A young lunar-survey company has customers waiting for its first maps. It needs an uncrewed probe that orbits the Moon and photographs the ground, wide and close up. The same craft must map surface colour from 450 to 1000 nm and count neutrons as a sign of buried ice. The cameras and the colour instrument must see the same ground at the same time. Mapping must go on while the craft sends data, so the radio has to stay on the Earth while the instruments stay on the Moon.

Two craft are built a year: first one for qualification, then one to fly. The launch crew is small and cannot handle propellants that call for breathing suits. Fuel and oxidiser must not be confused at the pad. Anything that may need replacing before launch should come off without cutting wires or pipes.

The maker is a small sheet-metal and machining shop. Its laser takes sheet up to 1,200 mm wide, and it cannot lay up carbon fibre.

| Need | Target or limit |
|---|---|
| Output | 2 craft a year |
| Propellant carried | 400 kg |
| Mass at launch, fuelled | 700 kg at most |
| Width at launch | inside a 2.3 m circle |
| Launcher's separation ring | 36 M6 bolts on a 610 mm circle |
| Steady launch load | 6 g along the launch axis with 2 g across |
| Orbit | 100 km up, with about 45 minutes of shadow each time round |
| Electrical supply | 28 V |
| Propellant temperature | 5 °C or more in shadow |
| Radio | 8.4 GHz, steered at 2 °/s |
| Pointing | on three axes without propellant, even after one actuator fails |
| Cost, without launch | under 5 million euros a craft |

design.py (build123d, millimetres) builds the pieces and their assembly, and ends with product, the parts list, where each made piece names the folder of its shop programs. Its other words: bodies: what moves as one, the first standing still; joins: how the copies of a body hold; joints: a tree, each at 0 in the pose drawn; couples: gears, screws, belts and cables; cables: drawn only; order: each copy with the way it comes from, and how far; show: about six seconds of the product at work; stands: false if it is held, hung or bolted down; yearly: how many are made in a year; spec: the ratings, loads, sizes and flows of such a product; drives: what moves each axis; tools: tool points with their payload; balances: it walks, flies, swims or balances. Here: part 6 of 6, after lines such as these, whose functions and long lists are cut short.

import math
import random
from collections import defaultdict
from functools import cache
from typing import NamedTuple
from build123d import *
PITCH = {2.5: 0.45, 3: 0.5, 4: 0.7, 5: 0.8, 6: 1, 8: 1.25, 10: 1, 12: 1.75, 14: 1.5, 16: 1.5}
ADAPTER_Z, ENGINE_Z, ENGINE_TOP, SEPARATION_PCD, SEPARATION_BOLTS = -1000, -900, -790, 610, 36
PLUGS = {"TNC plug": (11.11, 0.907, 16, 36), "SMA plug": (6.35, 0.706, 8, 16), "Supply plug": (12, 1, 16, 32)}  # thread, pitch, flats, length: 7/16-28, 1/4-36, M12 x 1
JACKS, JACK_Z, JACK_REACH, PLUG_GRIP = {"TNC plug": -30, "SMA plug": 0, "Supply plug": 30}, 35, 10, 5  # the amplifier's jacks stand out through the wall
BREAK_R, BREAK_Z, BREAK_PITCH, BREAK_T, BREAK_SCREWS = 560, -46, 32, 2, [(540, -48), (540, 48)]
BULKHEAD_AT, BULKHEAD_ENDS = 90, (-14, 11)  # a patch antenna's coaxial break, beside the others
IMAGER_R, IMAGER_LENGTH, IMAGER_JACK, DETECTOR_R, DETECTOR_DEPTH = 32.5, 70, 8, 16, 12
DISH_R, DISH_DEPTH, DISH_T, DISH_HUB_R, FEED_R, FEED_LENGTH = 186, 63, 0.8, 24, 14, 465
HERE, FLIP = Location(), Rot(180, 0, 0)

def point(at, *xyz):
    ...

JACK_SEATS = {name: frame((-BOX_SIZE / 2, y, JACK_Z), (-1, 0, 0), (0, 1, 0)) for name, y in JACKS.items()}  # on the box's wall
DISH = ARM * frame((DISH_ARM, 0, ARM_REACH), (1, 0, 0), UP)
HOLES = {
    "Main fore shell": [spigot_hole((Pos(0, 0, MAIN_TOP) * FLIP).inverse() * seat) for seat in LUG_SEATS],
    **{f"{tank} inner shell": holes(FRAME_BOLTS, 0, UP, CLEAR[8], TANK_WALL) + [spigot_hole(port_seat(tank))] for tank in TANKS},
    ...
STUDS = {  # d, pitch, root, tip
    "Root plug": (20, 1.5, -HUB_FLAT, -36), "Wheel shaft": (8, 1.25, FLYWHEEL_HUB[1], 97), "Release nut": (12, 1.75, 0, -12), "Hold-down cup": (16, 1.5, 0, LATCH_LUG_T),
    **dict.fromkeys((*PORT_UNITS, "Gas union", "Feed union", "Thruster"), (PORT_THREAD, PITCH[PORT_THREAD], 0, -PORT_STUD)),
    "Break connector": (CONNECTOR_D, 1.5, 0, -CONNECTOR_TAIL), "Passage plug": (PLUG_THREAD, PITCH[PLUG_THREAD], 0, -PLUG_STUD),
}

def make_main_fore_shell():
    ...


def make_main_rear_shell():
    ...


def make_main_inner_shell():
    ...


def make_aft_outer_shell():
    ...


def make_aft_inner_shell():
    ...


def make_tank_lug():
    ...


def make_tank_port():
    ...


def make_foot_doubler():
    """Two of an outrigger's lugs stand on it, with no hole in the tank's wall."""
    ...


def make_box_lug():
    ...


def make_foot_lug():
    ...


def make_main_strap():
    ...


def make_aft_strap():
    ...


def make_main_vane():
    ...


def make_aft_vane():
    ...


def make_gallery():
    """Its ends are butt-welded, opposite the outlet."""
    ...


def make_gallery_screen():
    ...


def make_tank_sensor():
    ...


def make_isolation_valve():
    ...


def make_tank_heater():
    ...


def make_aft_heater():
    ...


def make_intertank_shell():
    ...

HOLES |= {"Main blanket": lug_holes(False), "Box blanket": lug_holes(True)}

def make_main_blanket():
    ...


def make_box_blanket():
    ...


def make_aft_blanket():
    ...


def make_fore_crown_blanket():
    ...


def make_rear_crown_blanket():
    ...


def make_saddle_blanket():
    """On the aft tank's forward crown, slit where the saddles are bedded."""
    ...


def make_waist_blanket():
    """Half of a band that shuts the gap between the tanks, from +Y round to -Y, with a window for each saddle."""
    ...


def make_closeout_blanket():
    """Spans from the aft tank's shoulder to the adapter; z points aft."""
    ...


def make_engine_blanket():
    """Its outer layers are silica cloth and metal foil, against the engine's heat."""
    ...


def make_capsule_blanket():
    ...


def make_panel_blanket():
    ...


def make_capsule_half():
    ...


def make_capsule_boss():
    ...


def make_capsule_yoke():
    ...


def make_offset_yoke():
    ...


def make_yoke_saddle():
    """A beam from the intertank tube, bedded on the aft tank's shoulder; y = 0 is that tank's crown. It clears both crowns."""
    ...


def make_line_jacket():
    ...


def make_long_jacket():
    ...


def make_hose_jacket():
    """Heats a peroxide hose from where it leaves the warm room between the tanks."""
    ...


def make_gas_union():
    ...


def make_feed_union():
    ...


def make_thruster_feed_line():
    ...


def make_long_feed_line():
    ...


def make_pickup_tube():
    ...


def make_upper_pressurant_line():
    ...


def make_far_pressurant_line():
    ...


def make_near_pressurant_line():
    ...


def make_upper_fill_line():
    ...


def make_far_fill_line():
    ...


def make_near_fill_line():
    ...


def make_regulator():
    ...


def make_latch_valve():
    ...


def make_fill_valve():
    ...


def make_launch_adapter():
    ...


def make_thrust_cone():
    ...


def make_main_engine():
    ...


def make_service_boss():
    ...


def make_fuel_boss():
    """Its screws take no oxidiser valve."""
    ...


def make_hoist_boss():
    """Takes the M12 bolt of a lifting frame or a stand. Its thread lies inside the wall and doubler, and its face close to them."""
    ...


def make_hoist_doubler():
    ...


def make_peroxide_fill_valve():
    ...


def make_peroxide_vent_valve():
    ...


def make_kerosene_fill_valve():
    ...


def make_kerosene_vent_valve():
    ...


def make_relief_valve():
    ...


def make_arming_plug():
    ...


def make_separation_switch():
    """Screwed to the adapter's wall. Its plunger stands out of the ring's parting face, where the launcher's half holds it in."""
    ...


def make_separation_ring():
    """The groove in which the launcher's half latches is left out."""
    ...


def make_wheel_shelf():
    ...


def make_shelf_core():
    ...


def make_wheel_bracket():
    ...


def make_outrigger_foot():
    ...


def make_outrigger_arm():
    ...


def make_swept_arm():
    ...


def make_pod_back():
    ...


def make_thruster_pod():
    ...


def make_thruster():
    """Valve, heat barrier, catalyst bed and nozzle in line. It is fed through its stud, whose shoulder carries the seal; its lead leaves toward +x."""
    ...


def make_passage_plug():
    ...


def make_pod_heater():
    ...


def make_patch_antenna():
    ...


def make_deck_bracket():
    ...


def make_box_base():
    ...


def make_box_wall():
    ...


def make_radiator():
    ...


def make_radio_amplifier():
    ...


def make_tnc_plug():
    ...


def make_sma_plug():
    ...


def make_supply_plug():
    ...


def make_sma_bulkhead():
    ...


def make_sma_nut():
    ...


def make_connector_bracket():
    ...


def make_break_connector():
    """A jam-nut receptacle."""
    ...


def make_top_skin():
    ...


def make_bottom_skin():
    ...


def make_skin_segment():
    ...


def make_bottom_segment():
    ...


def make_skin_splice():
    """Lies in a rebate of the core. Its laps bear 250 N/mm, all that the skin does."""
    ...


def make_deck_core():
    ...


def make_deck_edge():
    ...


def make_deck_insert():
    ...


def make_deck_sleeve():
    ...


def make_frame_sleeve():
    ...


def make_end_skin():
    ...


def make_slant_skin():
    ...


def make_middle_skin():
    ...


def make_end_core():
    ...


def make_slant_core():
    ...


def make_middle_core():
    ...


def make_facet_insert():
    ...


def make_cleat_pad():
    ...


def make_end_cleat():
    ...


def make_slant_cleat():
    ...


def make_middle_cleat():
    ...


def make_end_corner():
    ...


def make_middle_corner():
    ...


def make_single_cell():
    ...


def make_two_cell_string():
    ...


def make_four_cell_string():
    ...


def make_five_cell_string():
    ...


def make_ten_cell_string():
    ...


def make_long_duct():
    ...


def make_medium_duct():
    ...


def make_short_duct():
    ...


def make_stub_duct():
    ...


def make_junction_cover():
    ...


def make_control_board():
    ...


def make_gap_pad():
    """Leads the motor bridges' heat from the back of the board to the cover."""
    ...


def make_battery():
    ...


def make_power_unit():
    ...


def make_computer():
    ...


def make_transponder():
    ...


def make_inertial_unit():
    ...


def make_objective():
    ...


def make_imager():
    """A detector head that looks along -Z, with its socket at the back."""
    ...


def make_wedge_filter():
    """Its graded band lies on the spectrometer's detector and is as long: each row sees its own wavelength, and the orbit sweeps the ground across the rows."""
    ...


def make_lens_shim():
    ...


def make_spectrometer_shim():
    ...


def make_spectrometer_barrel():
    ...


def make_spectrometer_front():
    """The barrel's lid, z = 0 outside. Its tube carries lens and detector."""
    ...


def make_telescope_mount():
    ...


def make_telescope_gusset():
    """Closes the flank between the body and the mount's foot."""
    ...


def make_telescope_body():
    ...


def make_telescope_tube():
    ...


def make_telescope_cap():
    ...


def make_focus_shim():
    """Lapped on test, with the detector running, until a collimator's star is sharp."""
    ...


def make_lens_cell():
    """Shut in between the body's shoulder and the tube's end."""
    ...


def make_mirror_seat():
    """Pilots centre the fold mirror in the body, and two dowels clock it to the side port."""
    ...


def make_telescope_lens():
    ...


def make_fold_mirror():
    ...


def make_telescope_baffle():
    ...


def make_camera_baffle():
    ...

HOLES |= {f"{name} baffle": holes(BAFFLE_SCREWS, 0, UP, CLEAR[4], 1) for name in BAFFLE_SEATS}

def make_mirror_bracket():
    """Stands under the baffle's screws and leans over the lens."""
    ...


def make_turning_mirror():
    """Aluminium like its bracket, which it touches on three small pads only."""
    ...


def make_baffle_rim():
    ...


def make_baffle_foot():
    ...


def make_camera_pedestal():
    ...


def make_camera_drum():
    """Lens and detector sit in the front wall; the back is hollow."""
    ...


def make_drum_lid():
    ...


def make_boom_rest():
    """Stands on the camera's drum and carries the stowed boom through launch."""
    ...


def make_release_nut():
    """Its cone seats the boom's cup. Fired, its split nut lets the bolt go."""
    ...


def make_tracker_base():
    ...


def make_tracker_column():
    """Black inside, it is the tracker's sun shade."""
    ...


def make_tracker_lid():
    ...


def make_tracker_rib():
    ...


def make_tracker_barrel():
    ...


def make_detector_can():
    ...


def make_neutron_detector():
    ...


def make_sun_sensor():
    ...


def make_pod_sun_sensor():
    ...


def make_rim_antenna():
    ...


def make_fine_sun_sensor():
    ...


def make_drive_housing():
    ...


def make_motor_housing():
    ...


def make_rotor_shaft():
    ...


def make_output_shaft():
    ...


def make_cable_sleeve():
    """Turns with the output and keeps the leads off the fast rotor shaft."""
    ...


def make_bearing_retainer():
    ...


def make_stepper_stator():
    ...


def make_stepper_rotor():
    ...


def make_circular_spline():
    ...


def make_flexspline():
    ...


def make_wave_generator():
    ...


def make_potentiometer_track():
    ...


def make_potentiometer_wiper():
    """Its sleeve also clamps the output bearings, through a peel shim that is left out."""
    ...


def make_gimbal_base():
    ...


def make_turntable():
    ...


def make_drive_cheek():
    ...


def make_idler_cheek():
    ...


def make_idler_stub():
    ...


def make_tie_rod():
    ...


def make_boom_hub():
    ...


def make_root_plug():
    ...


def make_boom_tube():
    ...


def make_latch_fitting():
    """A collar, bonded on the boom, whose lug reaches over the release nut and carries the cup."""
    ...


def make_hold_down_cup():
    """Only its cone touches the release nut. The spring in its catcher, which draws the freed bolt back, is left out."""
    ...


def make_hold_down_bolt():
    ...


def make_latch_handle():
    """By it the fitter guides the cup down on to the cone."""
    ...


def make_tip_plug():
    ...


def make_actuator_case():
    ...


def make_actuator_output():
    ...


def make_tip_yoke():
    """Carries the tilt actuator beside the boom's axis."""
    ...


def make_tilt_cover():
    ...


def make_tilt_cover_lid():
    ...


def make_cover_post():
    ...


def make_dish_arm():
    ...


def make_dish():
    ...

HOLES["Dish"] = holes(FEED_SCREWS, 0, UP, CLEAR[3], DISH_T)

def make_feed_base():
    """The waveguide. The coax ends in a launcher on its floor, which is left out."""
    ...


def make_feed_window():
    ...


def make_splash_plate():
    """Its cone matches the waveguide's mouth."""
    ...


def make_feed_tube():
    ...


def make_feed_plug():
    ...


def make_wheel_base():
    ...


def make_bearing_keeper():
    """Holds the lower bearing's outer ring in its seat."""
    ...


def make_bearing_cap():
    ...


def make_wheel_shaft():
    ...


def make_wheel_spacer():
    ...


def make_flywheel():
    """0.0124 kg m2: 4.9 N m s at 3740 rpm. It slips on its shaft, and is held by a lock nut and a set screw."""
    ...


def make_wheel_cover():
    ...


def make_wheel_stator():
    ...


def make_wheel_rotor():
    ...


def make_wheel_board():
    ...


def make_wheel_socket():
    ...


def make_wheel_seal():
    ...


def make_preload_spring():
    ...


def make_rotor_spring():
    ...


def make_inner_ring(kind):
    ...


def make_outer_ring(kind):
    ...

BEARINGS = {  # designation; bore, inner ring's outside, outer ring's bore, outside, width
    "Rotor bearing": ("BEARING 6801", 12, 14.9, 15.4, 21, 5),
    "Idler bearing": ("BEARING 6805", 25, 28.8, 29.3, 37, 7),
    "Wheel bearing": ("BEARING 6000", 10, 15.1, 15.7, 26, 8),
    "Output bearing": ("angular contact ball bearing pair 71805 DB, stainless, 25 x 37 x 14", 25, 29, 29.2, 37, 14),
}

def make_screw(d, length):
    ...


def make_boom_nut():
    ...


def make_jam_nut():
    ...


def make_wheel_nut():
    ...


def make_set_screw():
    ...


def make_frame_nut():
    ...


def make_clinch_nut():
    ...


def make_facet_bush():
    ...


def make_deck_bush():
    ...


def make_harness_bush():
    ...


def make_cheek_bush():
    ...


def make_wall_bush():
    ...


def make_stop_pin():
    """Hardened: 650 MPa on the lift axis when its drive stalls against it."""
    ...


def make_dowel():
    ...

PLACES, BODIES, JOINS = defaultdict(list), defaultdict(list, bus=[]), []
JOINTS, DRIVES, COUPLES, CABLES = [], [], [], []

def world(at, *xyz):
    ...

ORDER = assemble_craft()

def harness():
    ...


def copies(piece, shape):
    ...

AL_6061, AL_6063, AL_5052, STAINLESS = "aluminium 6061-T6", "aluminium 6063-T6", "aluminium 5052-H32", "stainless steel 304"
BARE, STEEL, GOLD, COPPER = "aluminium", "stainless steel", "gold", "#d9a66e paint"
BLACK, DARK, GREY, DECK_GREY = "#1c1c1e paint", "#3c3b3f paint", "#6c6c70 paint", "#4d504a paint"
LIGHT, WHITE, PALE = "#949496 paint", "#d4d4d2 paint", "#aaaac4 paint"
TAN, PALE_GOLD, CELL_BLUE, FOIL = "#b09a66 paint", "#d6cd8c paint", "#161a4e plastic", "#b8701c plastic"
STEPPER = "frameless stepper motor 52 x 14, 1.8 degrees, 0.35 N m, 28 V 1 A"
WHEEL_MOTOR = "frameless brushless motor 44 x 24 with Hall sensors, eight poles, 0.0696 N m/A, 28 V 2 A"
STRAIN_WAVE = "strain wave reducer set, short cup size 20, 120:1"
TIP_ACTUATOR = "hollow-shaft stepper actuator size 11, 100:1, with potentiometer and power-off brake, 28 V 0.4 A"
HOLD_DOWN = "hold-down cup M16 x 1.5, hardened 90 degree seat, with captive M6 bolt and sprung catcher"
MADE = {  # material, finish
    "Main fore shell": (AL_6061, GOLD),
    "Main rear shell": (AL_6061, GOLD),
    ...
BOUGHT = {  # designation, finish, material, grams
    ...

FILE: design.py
    "Arming plug": ("flanged arming and ground charging connector with flight plug, 28 V 20 A", STEEL, AL_6061, 30),
    "Release nut": ("shape-memory release nut M6 with hardened 90 degree cone, 5 kN preload, 28 V 1 A", PALE, AL_6061, 110),
    "Hold-down cup": (HOLD_DOWN, STEEL, "stainless steel 420", 40),
    "Hold-down bolt": (HOLD_DOWN, STEEL, STAINLESS, 7),
    "Frame nut": ("self-clinching nut CLS-M8-2", STEEL, STAINLESS, 3.8),
    "Stop pin": ("hardened stainless dowel pin 6 x 28, ISO 8734", STEEL, "stainless steel 420", 6.1),
    "Separation switch": ("sealed separation switch with guided plunger, stroke 6, trips at 2, with lead plug, 28 V 5 A", BLACK, AL_6061, 47),
    "Patch antenna": ("S-band low-gain patch antenna, 50 ohm", DARK, AL_6061, 60),
    "Rim antenna": ("S-band low-gain patch antenna on a foot, 50 ohm", LIGHT, AL_6061, 90),
    "Radio amplifier": ("X-band amplifier 28 V 40 W, with TNC output, SMA input and M12 supply jacks", BLACK, AL_6061, 1800),
    "Battery": ("lithium-ion battery 28 V 24 Ah in its case, with protection, thermistor, heater and thermostats", BLACK, AL_6061, 6500),
    "Power unit": ("power unit 28 V 20 A with eight solar inputs 45 to 150 V, charger, current limiters, valve and heater drivers, telemetry inputs and inhibit relays", BLACK, AL_6061, 3000),
    "Computer": ("flight computer with recorder, 28 V 20 W", BLACK, AL_6061, 2500),
    "Transponder": ("S- and X-band transponder with four SMA jacks, 28 V 15 W", BLACK, AL_6061, 2500),
    "Inertial unit": ("fibre gyro inertial unit 28 V 12 W", BLACK, AL_6061, 750),
    "Sun sensor": ("coarse sun sensor", PALE, AL_6061, 120),
    "Pod sun sensor": ("coarse sun sensor, 50 across, with lead plug", DARK, AL_6061, 52),
    "Fine sun sensor": ("two-axis fine sun sensor", PALE, AL_6061, 350),
    "Imager": ("CCD detector head, 1024 x 1024 on 13 mm square, 28 V 4 W", BLACK, AL_6061, 450),
    "Neutron detector": ("neutron detector with preamplifier, 28 V 2 W", STEEL, AL_6061, 700),
    "Objective": ("camera lens 50 mm f/2, 60 x 45, back focus 13", "clear", "glass", 260),
    "Wedge filter": ("linear variable filter, 450 to 1000 nm over 13 mm, on glass 32 x 1.5", "clear", "glass", 3),
    "Turning mirror": ("diamond-turned aluminium flat mirror 84 x 60 x 10 with three M3 pads", "chrome", AL_6061, 136),
    "Telescope lens": ("achromatic lens, 84 across, back focus 270", "clear", "glass", 110),
    "Fold mirror": ("aluminium rod mirror 50, 45 degrees, with M4 and dowel hole", "chrome", AL_6061, 380),
    "Deck core": ("aluminium honeycomb core 23 mm, 50 kg/m3", BARE, AL_5052, 1740),
    "End core": ("aluminium honeycomb core 12 mm, 50 kg/m3, end blank", LIGHT, AL_5052, 180),
    "Slant core": ("aluminium honeycomb core 12 mm, 50 kg/m3, slant blank", LIGHT, AL_5052, 335),
    "Middle core": ("aluminium honeycomb core 12 mm, 50 kg/m3, middle blank", LIGHT, AL_5052, 240),
    "Deck insert": ("potted panel insert M5 x 23", BARE, AL_6061, 4),
    "Deck sleeve": ("potted through insert 6.6 x 23", BARE, AL_6061, 8),
    "Shelf core": ("aluminium honeycomb core 23 mm, 50 kg/m3, shelf blank", BARE, AL_5052, 350),
    "Frame sleeve": ("potted through insert 9 x 23", BARE, AL_6061, 12),
    "Facet insert": ("potted panel insert M4 x 12", BARE, AL_6061, 3),
    "Break connector": ("keyed circular connector pair, jam-nut receptacle M16 x 1.5 and plug, 37 ways", STEEL, AL_6061, 28),
    "Gap pad": ("silicone gap pad 108 x 24 x 8, 5 W/m K", "grey rubber", "silicone rubber", 60),
    "Feed window": ("glass-fibre tube 29 x 27, 34 long", PALE, "FR4", 5.5),
    "Single cell": ("gallium arsenide solar string, 1 x (111 x 54), with cover glass", CELL_BLUE, "glass", 9),
    "Two cell string": ("gallium arsenide solar string, 2 x (111 x 54), with cover glass", CELL_BLUE, "glass", 18),
    "Four cell string": ("gallium arsenide solar string, 4 x (111 x 54), with cover glass", CELL_BLUE, "glass", 36),
    "Five cell string": ("gallium arsenide solar string, 5 x (111 x 54), with cover glass", CELL_BLUE, "glass", 45),
    "Ten cell string": ("gallium arsenide solar string, 10 x (111 x 54), with cover glass", CELL_BLUE, "glass", 90),
    "Stepper stator": (STEPPER, STEEL, STAINLESS, 130),
    "Stepper rotor": (STEPPER, STEEL, STAINLESS, 48),
    "Circular spline": (STRAIN_WAVE, STEEL, STAINLESS, 75),
    "Flexspline": (STRAIN_WAVE, STEEL, STAINLESS, 30),
    "Wave generator": (STRAIN_WAVE, STEEL, STAINLESS, 55),
    "Potentiometer track": ("ring potentiometer 46 x 25, 10 kohm", BLACK, AL_6061, 6),
    "Potentiometer wiper": ("ring potentiometer 46 x 25, 10 kohm", BLACK, AL_6061, 8),
    "Actuator case": (TIP_ACTUATOR, WHITE, AL_6061, 310),
    "Actuator output": (TIP_ACTUATOR, WHITE, AL_6061, 60),
    "Wheel stator": (WHEEL_MOTOR, STEEL, STAINLESS, 180),
    "Wheel rotor": (WHEEL_MOTOR, STEEL, STAINLESS, 44),
    "Wheel socket": ("hermetic circular connector, 22 pins, keyed", STEEL, STAINLESS, 25),
    "Facet bush": ("flanged cable bush 8 x 12", "white plastic", "PA6", 0.3),
    "Wall bush": ("flanged cable bush 8 x 5", "white plastic", "PA6", 0.15),
    "Cheek bush": ("flanged cable bush 14 x 10", "white plastic", "PA6", 0.45),
    "Deck bush": ("flanged cable bush 24 x 25", "white plastic", "PA6", 1.8),
    "Harness bush": ("flanged cable bush 50 x 25", "white plastic", "PA6", 3.8),
    "Cable sleeve": ("nylon tube 8 x 7, 78 long", "white plastic", "PA6", 1),
    "Preload spring": ("crest-to-crest wave spring 25 x 20, free 6.6, 50 N at 3", STEEL, "stainless spring steel 301", 0.9),
    "Rotor spring": ("crest-to-crest wave spring 20 x 16, free 6.3, 30 N at 3", STEEL, "stainless spring steel 301", 0.6),
}
STANDARD = {
    "Boom nut": "ISO4035 M20x1.5",
    "Jam nut": "ISO4035 M16x1.5",
    "Wheel nut": "ISO7040 M8",
    "Set screw": "ISO4026 M3x8",
    "Clinch nut": "CLINCH M6",
    "Dowel": "ISO2338 4x10",
    "Wheel seal": "ORING 194x3",
    **{f"{kind} {ring}": sizes[0] for kind, sizes in BEARINGS.items() for ring in ("inner", "outer")},
    **{name: name.replace("Screw", "ISO4762") for name in PLACES if name.startswith("Screw")},
}


def coupling_threads(piece):
    """Those of the screwed plugs and what they go on."""
    tail, nose = BULKHEAD_ENDS
    rows = {  # plug, male, frame, from, to
        "Radio amplifier": [(name, True, seat, 0, JACK_REACH) for name, seat in JACK_SEATS.items()],
        "SMA bulkhead": [("SMA plug", True, HERE, 0, tail), ("SMA plug", True, HERE, 3, nose)],
        "Imager": [("Supply plug", True, HERE, IMAGER_LENGTH - IMAGER_JACK, IMAGER_LENGTH)],
        "SMA nut": [("SMA plug", False, HERE, 0, BREAK_T)],
        **{name: [(name, False, HERE, 0, PLUG_GRIP)] for name in PLUGS},
    }
    return [{"male": male, "d": PLUGS[name][0], "pitch": PLUGS[name][1], "from": list(point(at, 0, 0, a)), "to": list(point(at, 0, 0, b))} for name, male, at, a, b in rows.get(piece, [])]


def threads_of(piece):
    threads = [{"male": False, "d": h.d, "pitch": PITCH[h.d], "from": list(h.at), "to": list(Vector(h.at) + Vector(h.along) * h.depth)}
               for h in HOLES.get(piece, []) if h.kind == "tapped"] + coupling_threads(piece)
    if piece in STUDS:
        d, pitch, root, tip = STUDS[piece]
        threads.append({"male": True, "d": d, "pitch": pitch, "from": [0, 0, root], "to": [0, 0, tip]})
    return {"threads": threads} if threads else {}


def parts_list():
    pieces = {name: {"folder": name.lower().replace(" ", "_"), "material": material, "finish": finish, **threads_of(name)} for name, (material, finish) in MADE.items()}
    pieces |= {name: dict(zip(("bought", "finish", "material", "grams"), row), **threads_of(name)) for name, row in BOUGHT.items()}
    pieces |= {name: {"bought": designation, "finish": STEEL} for name, designation in STANDARD.items()}
    pieces["Output bearing inner"] |= {"material": "stainless steel 420", "grams": 16}
    pieces["Output bearing outer"] |= {"material": "stainless steel 420", "grams": 28}
    for name in ("Preload spring", "Rotor spring", "Gallery screen"):
        pieces[name]["flexible"] = True
    return pieces


if __name__ == "__main__":
    assembly = Compound(children=[
        *copies("Main fore shell", make_main_fore_shell()),  # Main fore shell
        *copies("Main rear shell", make_main_rear_shell()),  # Main rear shell
        *copies("Main inner shell", make_main_inner_shell()),  # Main inner shell
        *copies("Aft outer shell", make_aft_outer_shell()),  # Aft outer shell
        *copies("Aft inner shell", make_aft_inner_shell()),  # Aft inner shell
        *copies("Capsule half", make_capsule_half()),  # Capsule half
        *copies("Tank lug", make_tank_lug()),  # Tank lug
        *copies("Tank port", make_tank_port()),  # Tank port
        *copies("Intertank shell", make_intertank_shell()),  # Intertank shell
        *copies("Capsule boss", make_capsule_boss()),  # Capsule boss
        *copies("Main blanket", make_main_blanket()),  # Main blanket
        *copies("Box blanket", make_box_blanket()),  # Box blanket
        *copies("Aft blanket", make_aft_blanket()),  # Aft blanket
        *copies("Capsule blanket", make_capsule_blanket()),  # Capsule blanket
        *copies("Capsule yoke", make_capsule_yoke()),  # Capsule yoke
        *copies("Offset yoke", make_offset_yoke()),  # Offset yoke
        *copies("Thruster feed line", make_thruster_feed_line()),  # Thruster feed line
        *copies("Upper pressurant line", make_upper_pressurant_line()),  # Upper pressurant line
        *copies("Far pressurant line", make_far_pressurant_line()),  # Far pressurant line
        *copies("Near pressurant line", make_near_pressurant_line()),  # Near pressurant line
        *copies("Upper fill line", make_upper_fill_line()),  # Upper fill line
        *copies("Far fill line", make_far_fill_line()),  # Far fill line
        *copies("Near fill line", make_near_fill_line()),  # Near fill line
        *copies("Launch adapter", make_launch_adapter()),  # Launch adapter
        *copies("Thrust cone", make_thrust_cone()),  # Thrust cone
        *copies("Wheel shelf", make_wheel_shelf()),  # Wheel shelf
        *copies("Wheel bracket", make_wheel_bracket()),  # Wheel bracket
        *copies("Outrigger foot", make_outrigger_foot()),  # Outrigger foot
        *copies("Outrigger arm", make_outrigger_arm()),  # Outrigger arm
        *copies("Pod back", make_pod_back()),  # Pod back
        *copies("Thruster pod", make_thruster_pod()),  # Thruster pod
        *copies("Deck bracket", make_deck_bracket()),  # Deck bracket
        *copies("Box base", make_box_base()),  # Box base
        *copies("Box wall", make_box_wall()),  # Box wall
        *copies("Radiator", make_radiator()),  # Radiator
        *copies("Top skin", make_top_skin()),  # Top skin
        *copies("Bottom skin", make_bottom_skin()),  # Bottom skin

        *copies("Skin segment", make_skin_segment()),  # Skin segment
        *copies("Deck edge", make_deck_edge()),  # Deck edge
        *copies("End skin", make_end_skin()),  # End skin
        *copies("Slant skin", make_slant_skin()),  # Slant skin
        *copies("Middle skin", make_middle_skin()),  # Middle skin
        *copies("End cleat", make_end_cleat()),  # End cleat
        *copies("Slant cleat", make_slant_cleat()),  # Slant cleat
        *copies("Middle cleat", make_middle_cleat()),  # Middle cleat
        *copies("End corner", make_end_corner()),  # End corner
        *copies("Middle corner", make_middle_corner()),  # Middle corner
        *copies("Long duct", make_long_duct()),  # Long duct
        *copies("Medium duct", make_medium_duct()),  # Medium duct
        *copies("Short duct", make_short_duct()),  # Short duct
        *copies("Stub duct", make_stub_duct()),  # Stub duct
        *copies("Junction cover", make_junction_cover()),  # Junction cover
        *copies("Control board", make_control_board()),  # Control board
        *copies("Spectrometer barrel", make_spectrometer_barrel()),  # Spectrometer barrel
        *copies("Spectrometer front", make_spectrometer_front()),  # Spectrometer front
        *copies("Telescope mount", make_telescope_mount()),  # Telescope mount
        *copies("Telescope body", make_telescope_body()),  # Telescope body
        *copies("Telescope tube", make_telescope_tube()),  # Telescope tube
        *copies("Telescope cap", make_telescope_cap()),  # Telescope cap
        *copies("Telescope baffle", make_telescope_baffle()),  # Telescope baffle
        *copies("Camera baffle", make_camera_baffle()),  # Camera baffle
        *copies("Baffle rim", make_baffle_rim()),  # Baffle rim
        *copies("Camera pedestal", make_camera_pedestal()),  # Camera pedestal
        *copies("Camera drum", make_camera_drum()),  # Camera drum
        *copies("Drum lid", make_drum_lid()),  # Drum lid
        *copies("Boom rest", make_boom_rest()),  # Boom rest
        *copies("Detector can", make_detector_can()),  # Detector can
        *copies("Tracker base", make_tracker_base()),  # Tracker base
        *copies("Tracker column", make_tracker_column()),  # Tracker column
        *copies("Tracker lid", make_tracker_lid()),  # Tracker lid
        *copies("Tracker barrel", make_tracker_barrel()),  # Tracker barrel
        *copies("Drive housing", make_drive_housing()),  # Drive housing
        *copies("Gimbal base", make_gimbal_base()),  # Gimbal base
        *copies("Turntable", make_turntable()),  # Turntable
        *copies("Drive cheek", make_drive_cheek()),  # Drive cheek
        *copies("Idler cheek", make_idler_cheek()),  # Idler cheek
        *copies("Idler stub", make_idler_stub()),  # Idler stub
        *copies("Boom hub", make_boom_hub()),  # Boom hub
        *copies("Rotor shaft", make_rotor_shaft()),  # Rotor shaft
        *copies("Output shaft", make_output_shaft()),  # Output shaft
        *copies("Bearing retainer", make_bearing_retainer()),  # Bearing retainer
        *copies("Tie rod", make_tie_rod()),  # Tie rod
        *copies("Wheel shaft", make_wheel_shaft()),  # Wheel shaft
        *copies("Wheel spacer", make_wheel_spacer()),  # Wheel spacer
        *copies("Flywheel", make_flywheel()),  # Flywheel
        *copies("Motor housing", make_motor_housing()),  # Motor housing
        *copies("Root plug", make_root_plug()),  # Root plug
        *copies("Boom tube", make_boom_tube()),  # Boom tube
        *copies("Tip plug", make_tip_plug()),  # Tip plug
        *copies("Latch fitting", make_latch_fitting()),  # Latch fitting
        *copies("Tip yoke", make_tip_yoke()),  # Tip yoke
        *copies("Tilt cover", make_tilt_cover()),  # Tilt cover
        *copies("Tilt cover lid", make_tilt_cover_lid()),  # Tilt cover lid
        *copies("Dish arm", make_dish_arm()),  # Dish arm
        *copies("Dish", make_dish()),  # Dish
        *copies("Feed base", make_feed_base()),  # Feed base
        *copies("Feed tube", make_feed_tube()),  # Feed tube
        *copies("Wheel base", make_wheel_base()),  # Wheel base
        *copies("Bearing cap", make_bearing_cap()),  # Bearing cap
        *copies("Wheel cover", make_wheel_cover()),  # Wheel cover
        *copies("Wheel board", make_wheel_board()),  # Wheel board
        *copies("Yoke saddle", make_yoke_saddle()),  # Yoke saddle
        *copies("Cover post", make_cover_post()),  # Cover post
        *copies("Feed plug", make_feed_plug()),  # Feed plug
        *copies("Splash plate", make_splash_plate()),  # Splash plate
        *copies("Main strap", make_main_strap()),  # Main strap
        *copies("Aft strap", make_aft_strap()),  # Aft strap
        *copies("Main vane", make_main_vane()),  # Main vane
        *copies("Aft vane", make_aft_vane()),  # Aft vane
        *copies("Gallery", make_gallery()),  # Gallery
        *copies("Panel blanket", make_panel_blanket()),  # Panel blanket
        *copies("Service boss", make_service_boss()),  # Service boss
        *copies("Hoist boss", make_hoist_boss()),  # Hoist boss
        *copies("Connector bracket", make_connector_bracket()),  # Connector bracket
        *copies("Bottom segment", make_bottom_segment()),  # Bottom segment
        *copies("Skin splice", make_skin_splice()),  # Skin splice
        *copies("Cleat pad", make_cleat_pad()),  # Cleat pad
        *copies("Mirror bracket", make_mirror_bracket()),  # Mirror bracket
        *copies("Foot doubler", make_foot_doubler()),  # Foot doubler
        *copies("Telescope gusset", make_telescope_gusset()),  # Telescope gusset
        *copies("Mirror seat", make_mirror_seat()),  # Mirror seat
        *copies("Lens cell", make_lens_cell()),  # Lens cell
        *copies("Focus shim", make_focus_shim()),  # Focus shim
        *copies("Baffle foot", make_baffle_foot()),  # Baffle foot
        *copies("Tracker rib", make_tracker_rib()),  # Tracker rib
        *copies("Latch handle", make_latch_handle()),  # Latch handle
        *copies("Bearing keeper", make_bearing_keeper()),  # Bearing keeper
        *copies("Box lug", make_box_lug()),  # Box lug
        *copies("Foot lug", make_foot_lug()),  # Foot lug
        *copies("Hoist doubler", make_hoist_doubler()),  # Hoist doubler
        *copies("Fuel boss", make_fuel_boss()),  # Fuel boss
        *copies("Pickup tube", make_pickup_tube()),  # Pickup tube
        *copies("Swept arm", make_swept_arm()),  # Swept arm
        *copies("Long feed line", make_long_feed_line()),  # Long feed line
        *copies("Lens shim", make_lens_shim()),  # Lens shim
        *copies("Spectrometer shim", make_spectrometer_shim()),  # Spectrometer shim
        *copies("Fore crown blanket", make_fore_crown_blanket()),  # Fore crown blanket
        *copies("Rear crown blanket", make_rear_crown_blanket()),  # Rear crown blanket
        *copies("Saddle blanket", make_saddle_blanket()),  # Saddle blanket
        *copies("Waist blanket", make_waist_blanket()),  # Waist blanket
        *copies("Closeout blanket", make_closeout_blanket()),  # Closeout blanket
        *copies("Engine blanket", make_engine_blanket()),  # Engine blanket
        *copies("Regulator", make_regulator()),  # Regulator
        *copies("Latch valve", make_latch_valve()),  # Latch valve
        *copies("Fill valve", make_fill_valve()),  # Fill valve
        *copies("Isolation valve", make_isolation_valve()),  # Isolation valve
        *copies("Tank sensor", make_tank_sensor()),  # Tank sensor
        *copies("Gas union", make_gas_union()),  # Gas union
        *copies("Feed union", make_feed_union()),  # Feed union
        *copies("Gallery screen", make_gallery_screen()),  # Gallery screen
        *copies("Tank heater", make_tank_heater()),  # Tank heater
        *copies("Aft heater", make_aft_heater()),  # Aft heater
        *copies("Pod heater", make_pod_heater()),  # Pod heater
        *copies("Line jacket", make_line_jacket()),  # Line jacket
        *copies("Long jacket", make_long_jacket()),  # Long jacket
        *copies("Hose jacket", make_hose_jacket()),  # Hose jacket
        *copies("Passage plug", make_passage_plug()),  # Passage plug
        *copies("Thruster", make_thruster()),  # Thruster
        *copies("Main engine", make_main_engine()),  # Main engine
        *copies("Peroxide fill valve", make_peroxide_fill_valve()),  # Peroxide fill valve
        *copies("Peroxide vent valve", make_peroxide_vent_valve()),  # Peroxide vent valve
        *copies("Kerosene fill valve", make_kerosene_fill_valve()),  # Kerosene fill valve
        *copies("Kerosene vent valve", make_kerosene_vent_valve()),  # Kerosene vent valve
        *copies("Relief valve", make_relief_valve()),  # Relief valve
        *copies("Separation ring", make_separation_ring()),  # Separation ring
        *copies("TNC plug", make_tnc_plug()),  # TNC plug
        *copies("SMA plug", make_sma_plug()),  # SMA plug
        *copies("Supply plug", make_supply_plug()),  # Supply plug
        *copies("SMA bulkhead", make_sma_bulkhead()),  # SMA bulkhead
        *copies("SMA nut", make_sma_nut()),  # SMA nut
        *copies("Arming plug", make_arming_plug()),  # Arming plug
        *copies("Release nut", make_release_nut()),  # Release nut
        *copies("Hold-down cup", make_hold_down_cup()),  # Hold-down cup
        *copies("Hold-down bolt", make_hold_down_bolt()),  # Hold-down bolt
        *copies("Frame nut", make_frame_nut()),  # Frame nut
        *copies("Stop pin", make_stop_pin()),  # Stop pin
        *copies("Separation switch", make_separation_switch()),  # Separation switch
        *copies("Patch antenna", make_patch_antenna()),  # Patch antenna
        *copies("Rim antenna", make_rim_antenna()),  # Rim antenna
        *copies("Radio amplifier", make_radio_amplifier()),  # Radio amplifier
        *copies("Battery", make_battery()),  # Battery
        *copies("Power unit", make_power_unit()),  # Power unit
        *copies("Computer", make_computer()),  # Computer
        *copies("Transponder", make_transponder()),  # Transponder
        *copies("Inertial unit", make_inertial_unit()),  # Inertial unit
        *copies("Sun sensor", make_sun_sensor()),  # Sun sensor
        *copies("Pod sun sensor", make_pod_sun_sensor()),  # Pod sun sensor
        *copies("Fine sun sensor", make_fine_sun_sensor()),  # Fine sun sensor
        *copies("Imager", make_imager()),  # Imager
        *copies("Neutron detector", make_neutron_detector()),  # Neutron detector
        *copies("Objective", make_objective()),  # Objective
        *copies("Wedge filter", make_wedge_filter()),  # Wedge filter
        *copies("Turning mirror", make_turning_mirror()),  # Turning mirror
        *copies("Telescope lens", make_telescope_lens()),  # Telescope lens
        *copies("Fold mirror", make_fold_mirror()),  # Fold mirror
        *copies("Deck core", make_deck_core()),  # Deck core
        *copies("End core", make_end_core()),  # End core
        *copies("Slant core", make_slant_core()),  # Slant core
        *copies("Middle core", make_middle_core()),  # Middle core
        *copies("Deck insert", make_deck_insert()),  # Deck insert
        *copies("Deck sleeve", make_deck_sleeve()),  # Deck sleeve
        *copies("Shelf core", make_shelf_core()),  # Shelf core
        *copies("Frame sleeve", make_frame_sleeve()),  # Frame sleeve
        *copies("Facet insert", make_facet_insert()),  # Facet insert
        *copies("Break connector", make_break_connector()),  # Break connector
        *copies("Gap pad", make_gap_pad()),  # Gap pad
        *copies("Feed window", make_feed_window()),  # Feed window
        *copies("Single cell", make_single_cell()),  # Single cell
        *copies("Two cell string", make_two_cell_string()),  # Two cell string
        *copies("Four cell string", make_four_cell_string()),  # Four cell string
        *copies("Five cell string", make_five_cell_string()),  # Five cell string
        *copies("Ten cell string", make_ten_cell_string()),  # Ten cell string
        *copies("Stepper stator", make_stepper_stator()),  # Stepper stator
        *copies("Stepper rotor", make_stepper_rotor()),  # Stepper rotor
        *copies("Circular spline", make_circular_spline()),  # Circular spline
        *copies("Flexspline", make_flexspline()),  # Flexspline
        *copies("Wave generator", make_wave_generator()),  # Wave generator
        *copies("Potentiometer track", make_potentiometer_track()),  # Potentiometer track
        *copies("Potentiometer wiper", make_potentiometer_wiper()),  # Potentiometer wiper
        *copies("Actuator case", make_actuator_case()),  # Actuator case
        *copies("Actuator output", make_actuator_output()),  # Actuator output
        *copies("Wheel stator", make_wheel_stator()),  # Wheel stator
        *copies("Wheel rotor", make_wheel_rotor()),  # Wheel rotor
        *copies("Wheel socket", make_wheel_socket()),  # Wheel socket
        *copies("Facet bush", make_facet_bush()),  # Facet bush
        *copies("Wall bush", make_wall_bush()),  # Wall bush
        *copies("Cheek bush", make_cheek_bush()),  # Cheek bush
        *copies("Deck bush", make_deck_bush()),  # Deck bush
        *copies("Harness bush", make_harness_bush()),  # Harness bush
        *copies("Cable sleeve", make_cable_sleeve()),  # Cable sleeve
        *copies("Preload spring", make_preload_spring()),  # Preload spring
        *copies("Rotor spring", make_rotor_spring()),  # Rotor spring
        *copies("Boom nut", make_boom_nut()),  # Boom nut
        *copies("Jam nut", make_jam_nut()),  # Jam nut
        *copies("Wheel nut", make_wheel_nut()),  # Wheel nut
        *copies("Set screw", make_set_screw()),  # Set screw
        *copies("Clinch nut", make_clinch_nut()),  # Clinch nut
        *copies("Dowel", make_dowel()),  # Dowel
        *copies("Wheel seal", make_wheel_seal()),  # Wheel seal
        *copies("Rotor bearing inner", make_inner_ring("Rotor bearing")),  # Rotor bearing inner
        *copies("Rotor bearing outer", make_outer_ring("Rotor bearing")),  # Rotor bearing outer
        *copies("Idler bearing inner", make_inner_ring("Idler bearing")),  # Idler bearing inner
        *copies("Idler bearing outer", make_outer_ring("Idler bearing")),  # Idler bearing outer
        *copies("Wheel bearing inner", make_inner_ring("Wheel bearing")),  # Wheel bearing inner
        *copies("Wheel bearing outer", make_outer_ring("Wheel bearing")),  # Wheel bearing outer
        *copies("Output bearing inner", make_inner_ring("Output bearing")),  # Output bearing inner
        *copies("Output bearing outer", make_outer_ring("Output bearing")),  # Output bearing outer
        *copies("Screw M2.5x6", make_screw(2.5, 6)),  # Screw M2.5x6
        *copies("Screw M3x6", make_screw(3, 6)),  # Screw M3x6
        *copies("Screw M3x8", make_screw(3, 8)),  # Screw M3x8
        *copies("Screw M3x10", make_screw(3, 10)),  # Screw M3x10
        *copies("Screw M3x12", make_screw(3, 12)),  # Screw M3x12
        *copies("Screw M3x40", make_screw(3, 40)),  # Screw M3x40
        *copies("Screw M4x10", make_screw(4, 10)),  # Screw M4x10
        *copies("Screw M4x12", make_screw(4, 12)),  # Screw M4x12
        *copies("Screw M4x16", make_screw(4, 16)),  # Screw M4x16
        *copies("Screw M4x30", make_screw(4, 30)),  # Screw M4x30
        *copies("Screw M5x12", make_screw(5, 12)),  # Screw M5x12
        *copies("Screw M5x16", make_screw(5, 16)),  # Screw M5x16
        *copies("Screw M5x20", make_screw(5, 20)),  # Screw M5x20
        *copies("Screw M6x12", make_screw(6, 12)),  # Screw M6x12
        *copies("Screw M6x16", make_screw(6, 16)),  # Screw M6x16
        *copies("Screw M6x20", make_screw(6, 20)),  # Screw M6x20
        *copies("Screw M6x35", make_screw(6, 35)),  # Screw M6x35
        *copies("Screw M8x25", make_screw(8, 25)),  # Screw M8x25
        *copies("Screw M8x45", make_screw(8, 45)),  # Screw M8x45
    ])

product = {
    "name": "Lunar mapping orbiter",
    "yearly": 2,
    "pieces": parts_list(),
    "bodies": dict(BODIES),
    "joins": JOINS,
    "joints": JOINTS,
    "couples": COUPLES,
    "drives": DRIVES,
    "tools": [{"on": "Feed tube-1", "at": world(DISH, 0, 0, FEED_LENGTH), "payload_kg": 0}],  # the boom carries only its antenna
    # Rails
    #   28 V, 20 A: eight solar circuits and the battery, through the power unit.
    #     A circuit has 28, 38 or 40 cells in series: 55 V under load at 90 C, 133 V open at -80 C. Its flat return ribbons are left out
    #     A latching current limiter guards each outlet. The arming plug and the two separation switches cut every drive and valve, and the release nut.
    #   28 V, 4 A to the control board, which makes 3.3 V, 0.1 A for its logic and the potentiometers.
    #   28 V, 2 A to each wheel board, which makes 3.3 V, 0.05 A for its logic and the Hall sensors.
    # Drivers and inputs
    #   swivel, lift: 1 A steppers on bridges U11 to U14, four cores each; potentiometers on ADC0, ADC1, three cores each.
    #     The release nut holds the boom in launch, detent holds it in free flight, and motor current through burns.
    #   roll, tilt: 0.4 A steppers on U15 to U18, potentiometers on ADC2, ADC3, and brakes on switched outlets, nine cores each.
    #     Their brakes close without current, and so hold the dish in launch.
    #     The leads of lift, roll and tilt, and the feed's two jumpers, twist in the hollow shafts.
    #   wheels: three phases and three Hall sensors from the board in each wheel; supply from the power unit, RS-422 from the computer.
    #   engine, twelve thrusters, four latch valves, two isolation valves, four regulators: a pair each from the power unit, 0.4 A (engine 1.6 A).
    #   heaters, each behind a thermostat at 10 C and a cut-out: main tank 4 x 20 W, aft tank 4 x 15 W, pods 4 x 18 W, feed lines and hoses 8 x 2 W,
    #     and those in valves, thrusters, engine and battery, from the power unit.
    #   tank and capsule transducers, five sun sensors on the outriggers: to the power unit's telemetry inputs, in their looms.
    #   four imagers, neutron counter, fine sun sensor: a switched, fused 28 V outlet and a data pair each on the control board, through the ducts.
    #   release nut: a switched, fused outlet on the control board, 1 A.
    #   the deck's coarse sun sensors, inertial unit, transponder, power unit, control board: data to the computer.
    #   radio: coax from the transponder to the rim antenna, which looks forward, to both patch antennas, which look aft, and to the amplifier;
    #     from there to the feed. Each is a screened 50 ohm line from end to end: SMA at the bulkheads and the amplifier's input, TNC at its output.
    # Hoses: regulators to the tanks' gas ports, both isolation valves to the engine, its manifold to the latch valves, a fill and a vent line
    #   from each tank to the adapter, and the peroxide's vent line to the relief valve. Their tees and end fittings are left out
    "cables": harness(),
    "order": ORDER,
    "show": [
        {"move": {"lift": 26, "tilt": -70, "wheel 1": 720, "wheel 3": -720}, "seconds": 1.5},
        {"move": {"swivel": -60, "lift": -10, "roll": -70, "wheel 2": 720, "wheel 4": -720}, "seconds": 1.5},
        {"move": {"swivel": 45, "lift": 55, "roll": 40, "tilt": -115}, "seconds": 2},
        {"move": {"swivel": 0, "lift": 0, "roll": 0, "tilt": 0}, "seconds": 1.5},
    ],
    "spec": {
        "grams": 200000,
        "volts": 28,
        "mates": [["Launch adapter-1", f"PCD {SEPARATION_PCD}"]],
        "loads": [{"in": "Main fore shell-1", "bar": 3}, {"in": "Aft outer shell-1", "bar": 3}, {"in": "Capsule half-1", "bar": 20}],
    },
    "stands": False,
    "balances": True,  # it flies
}
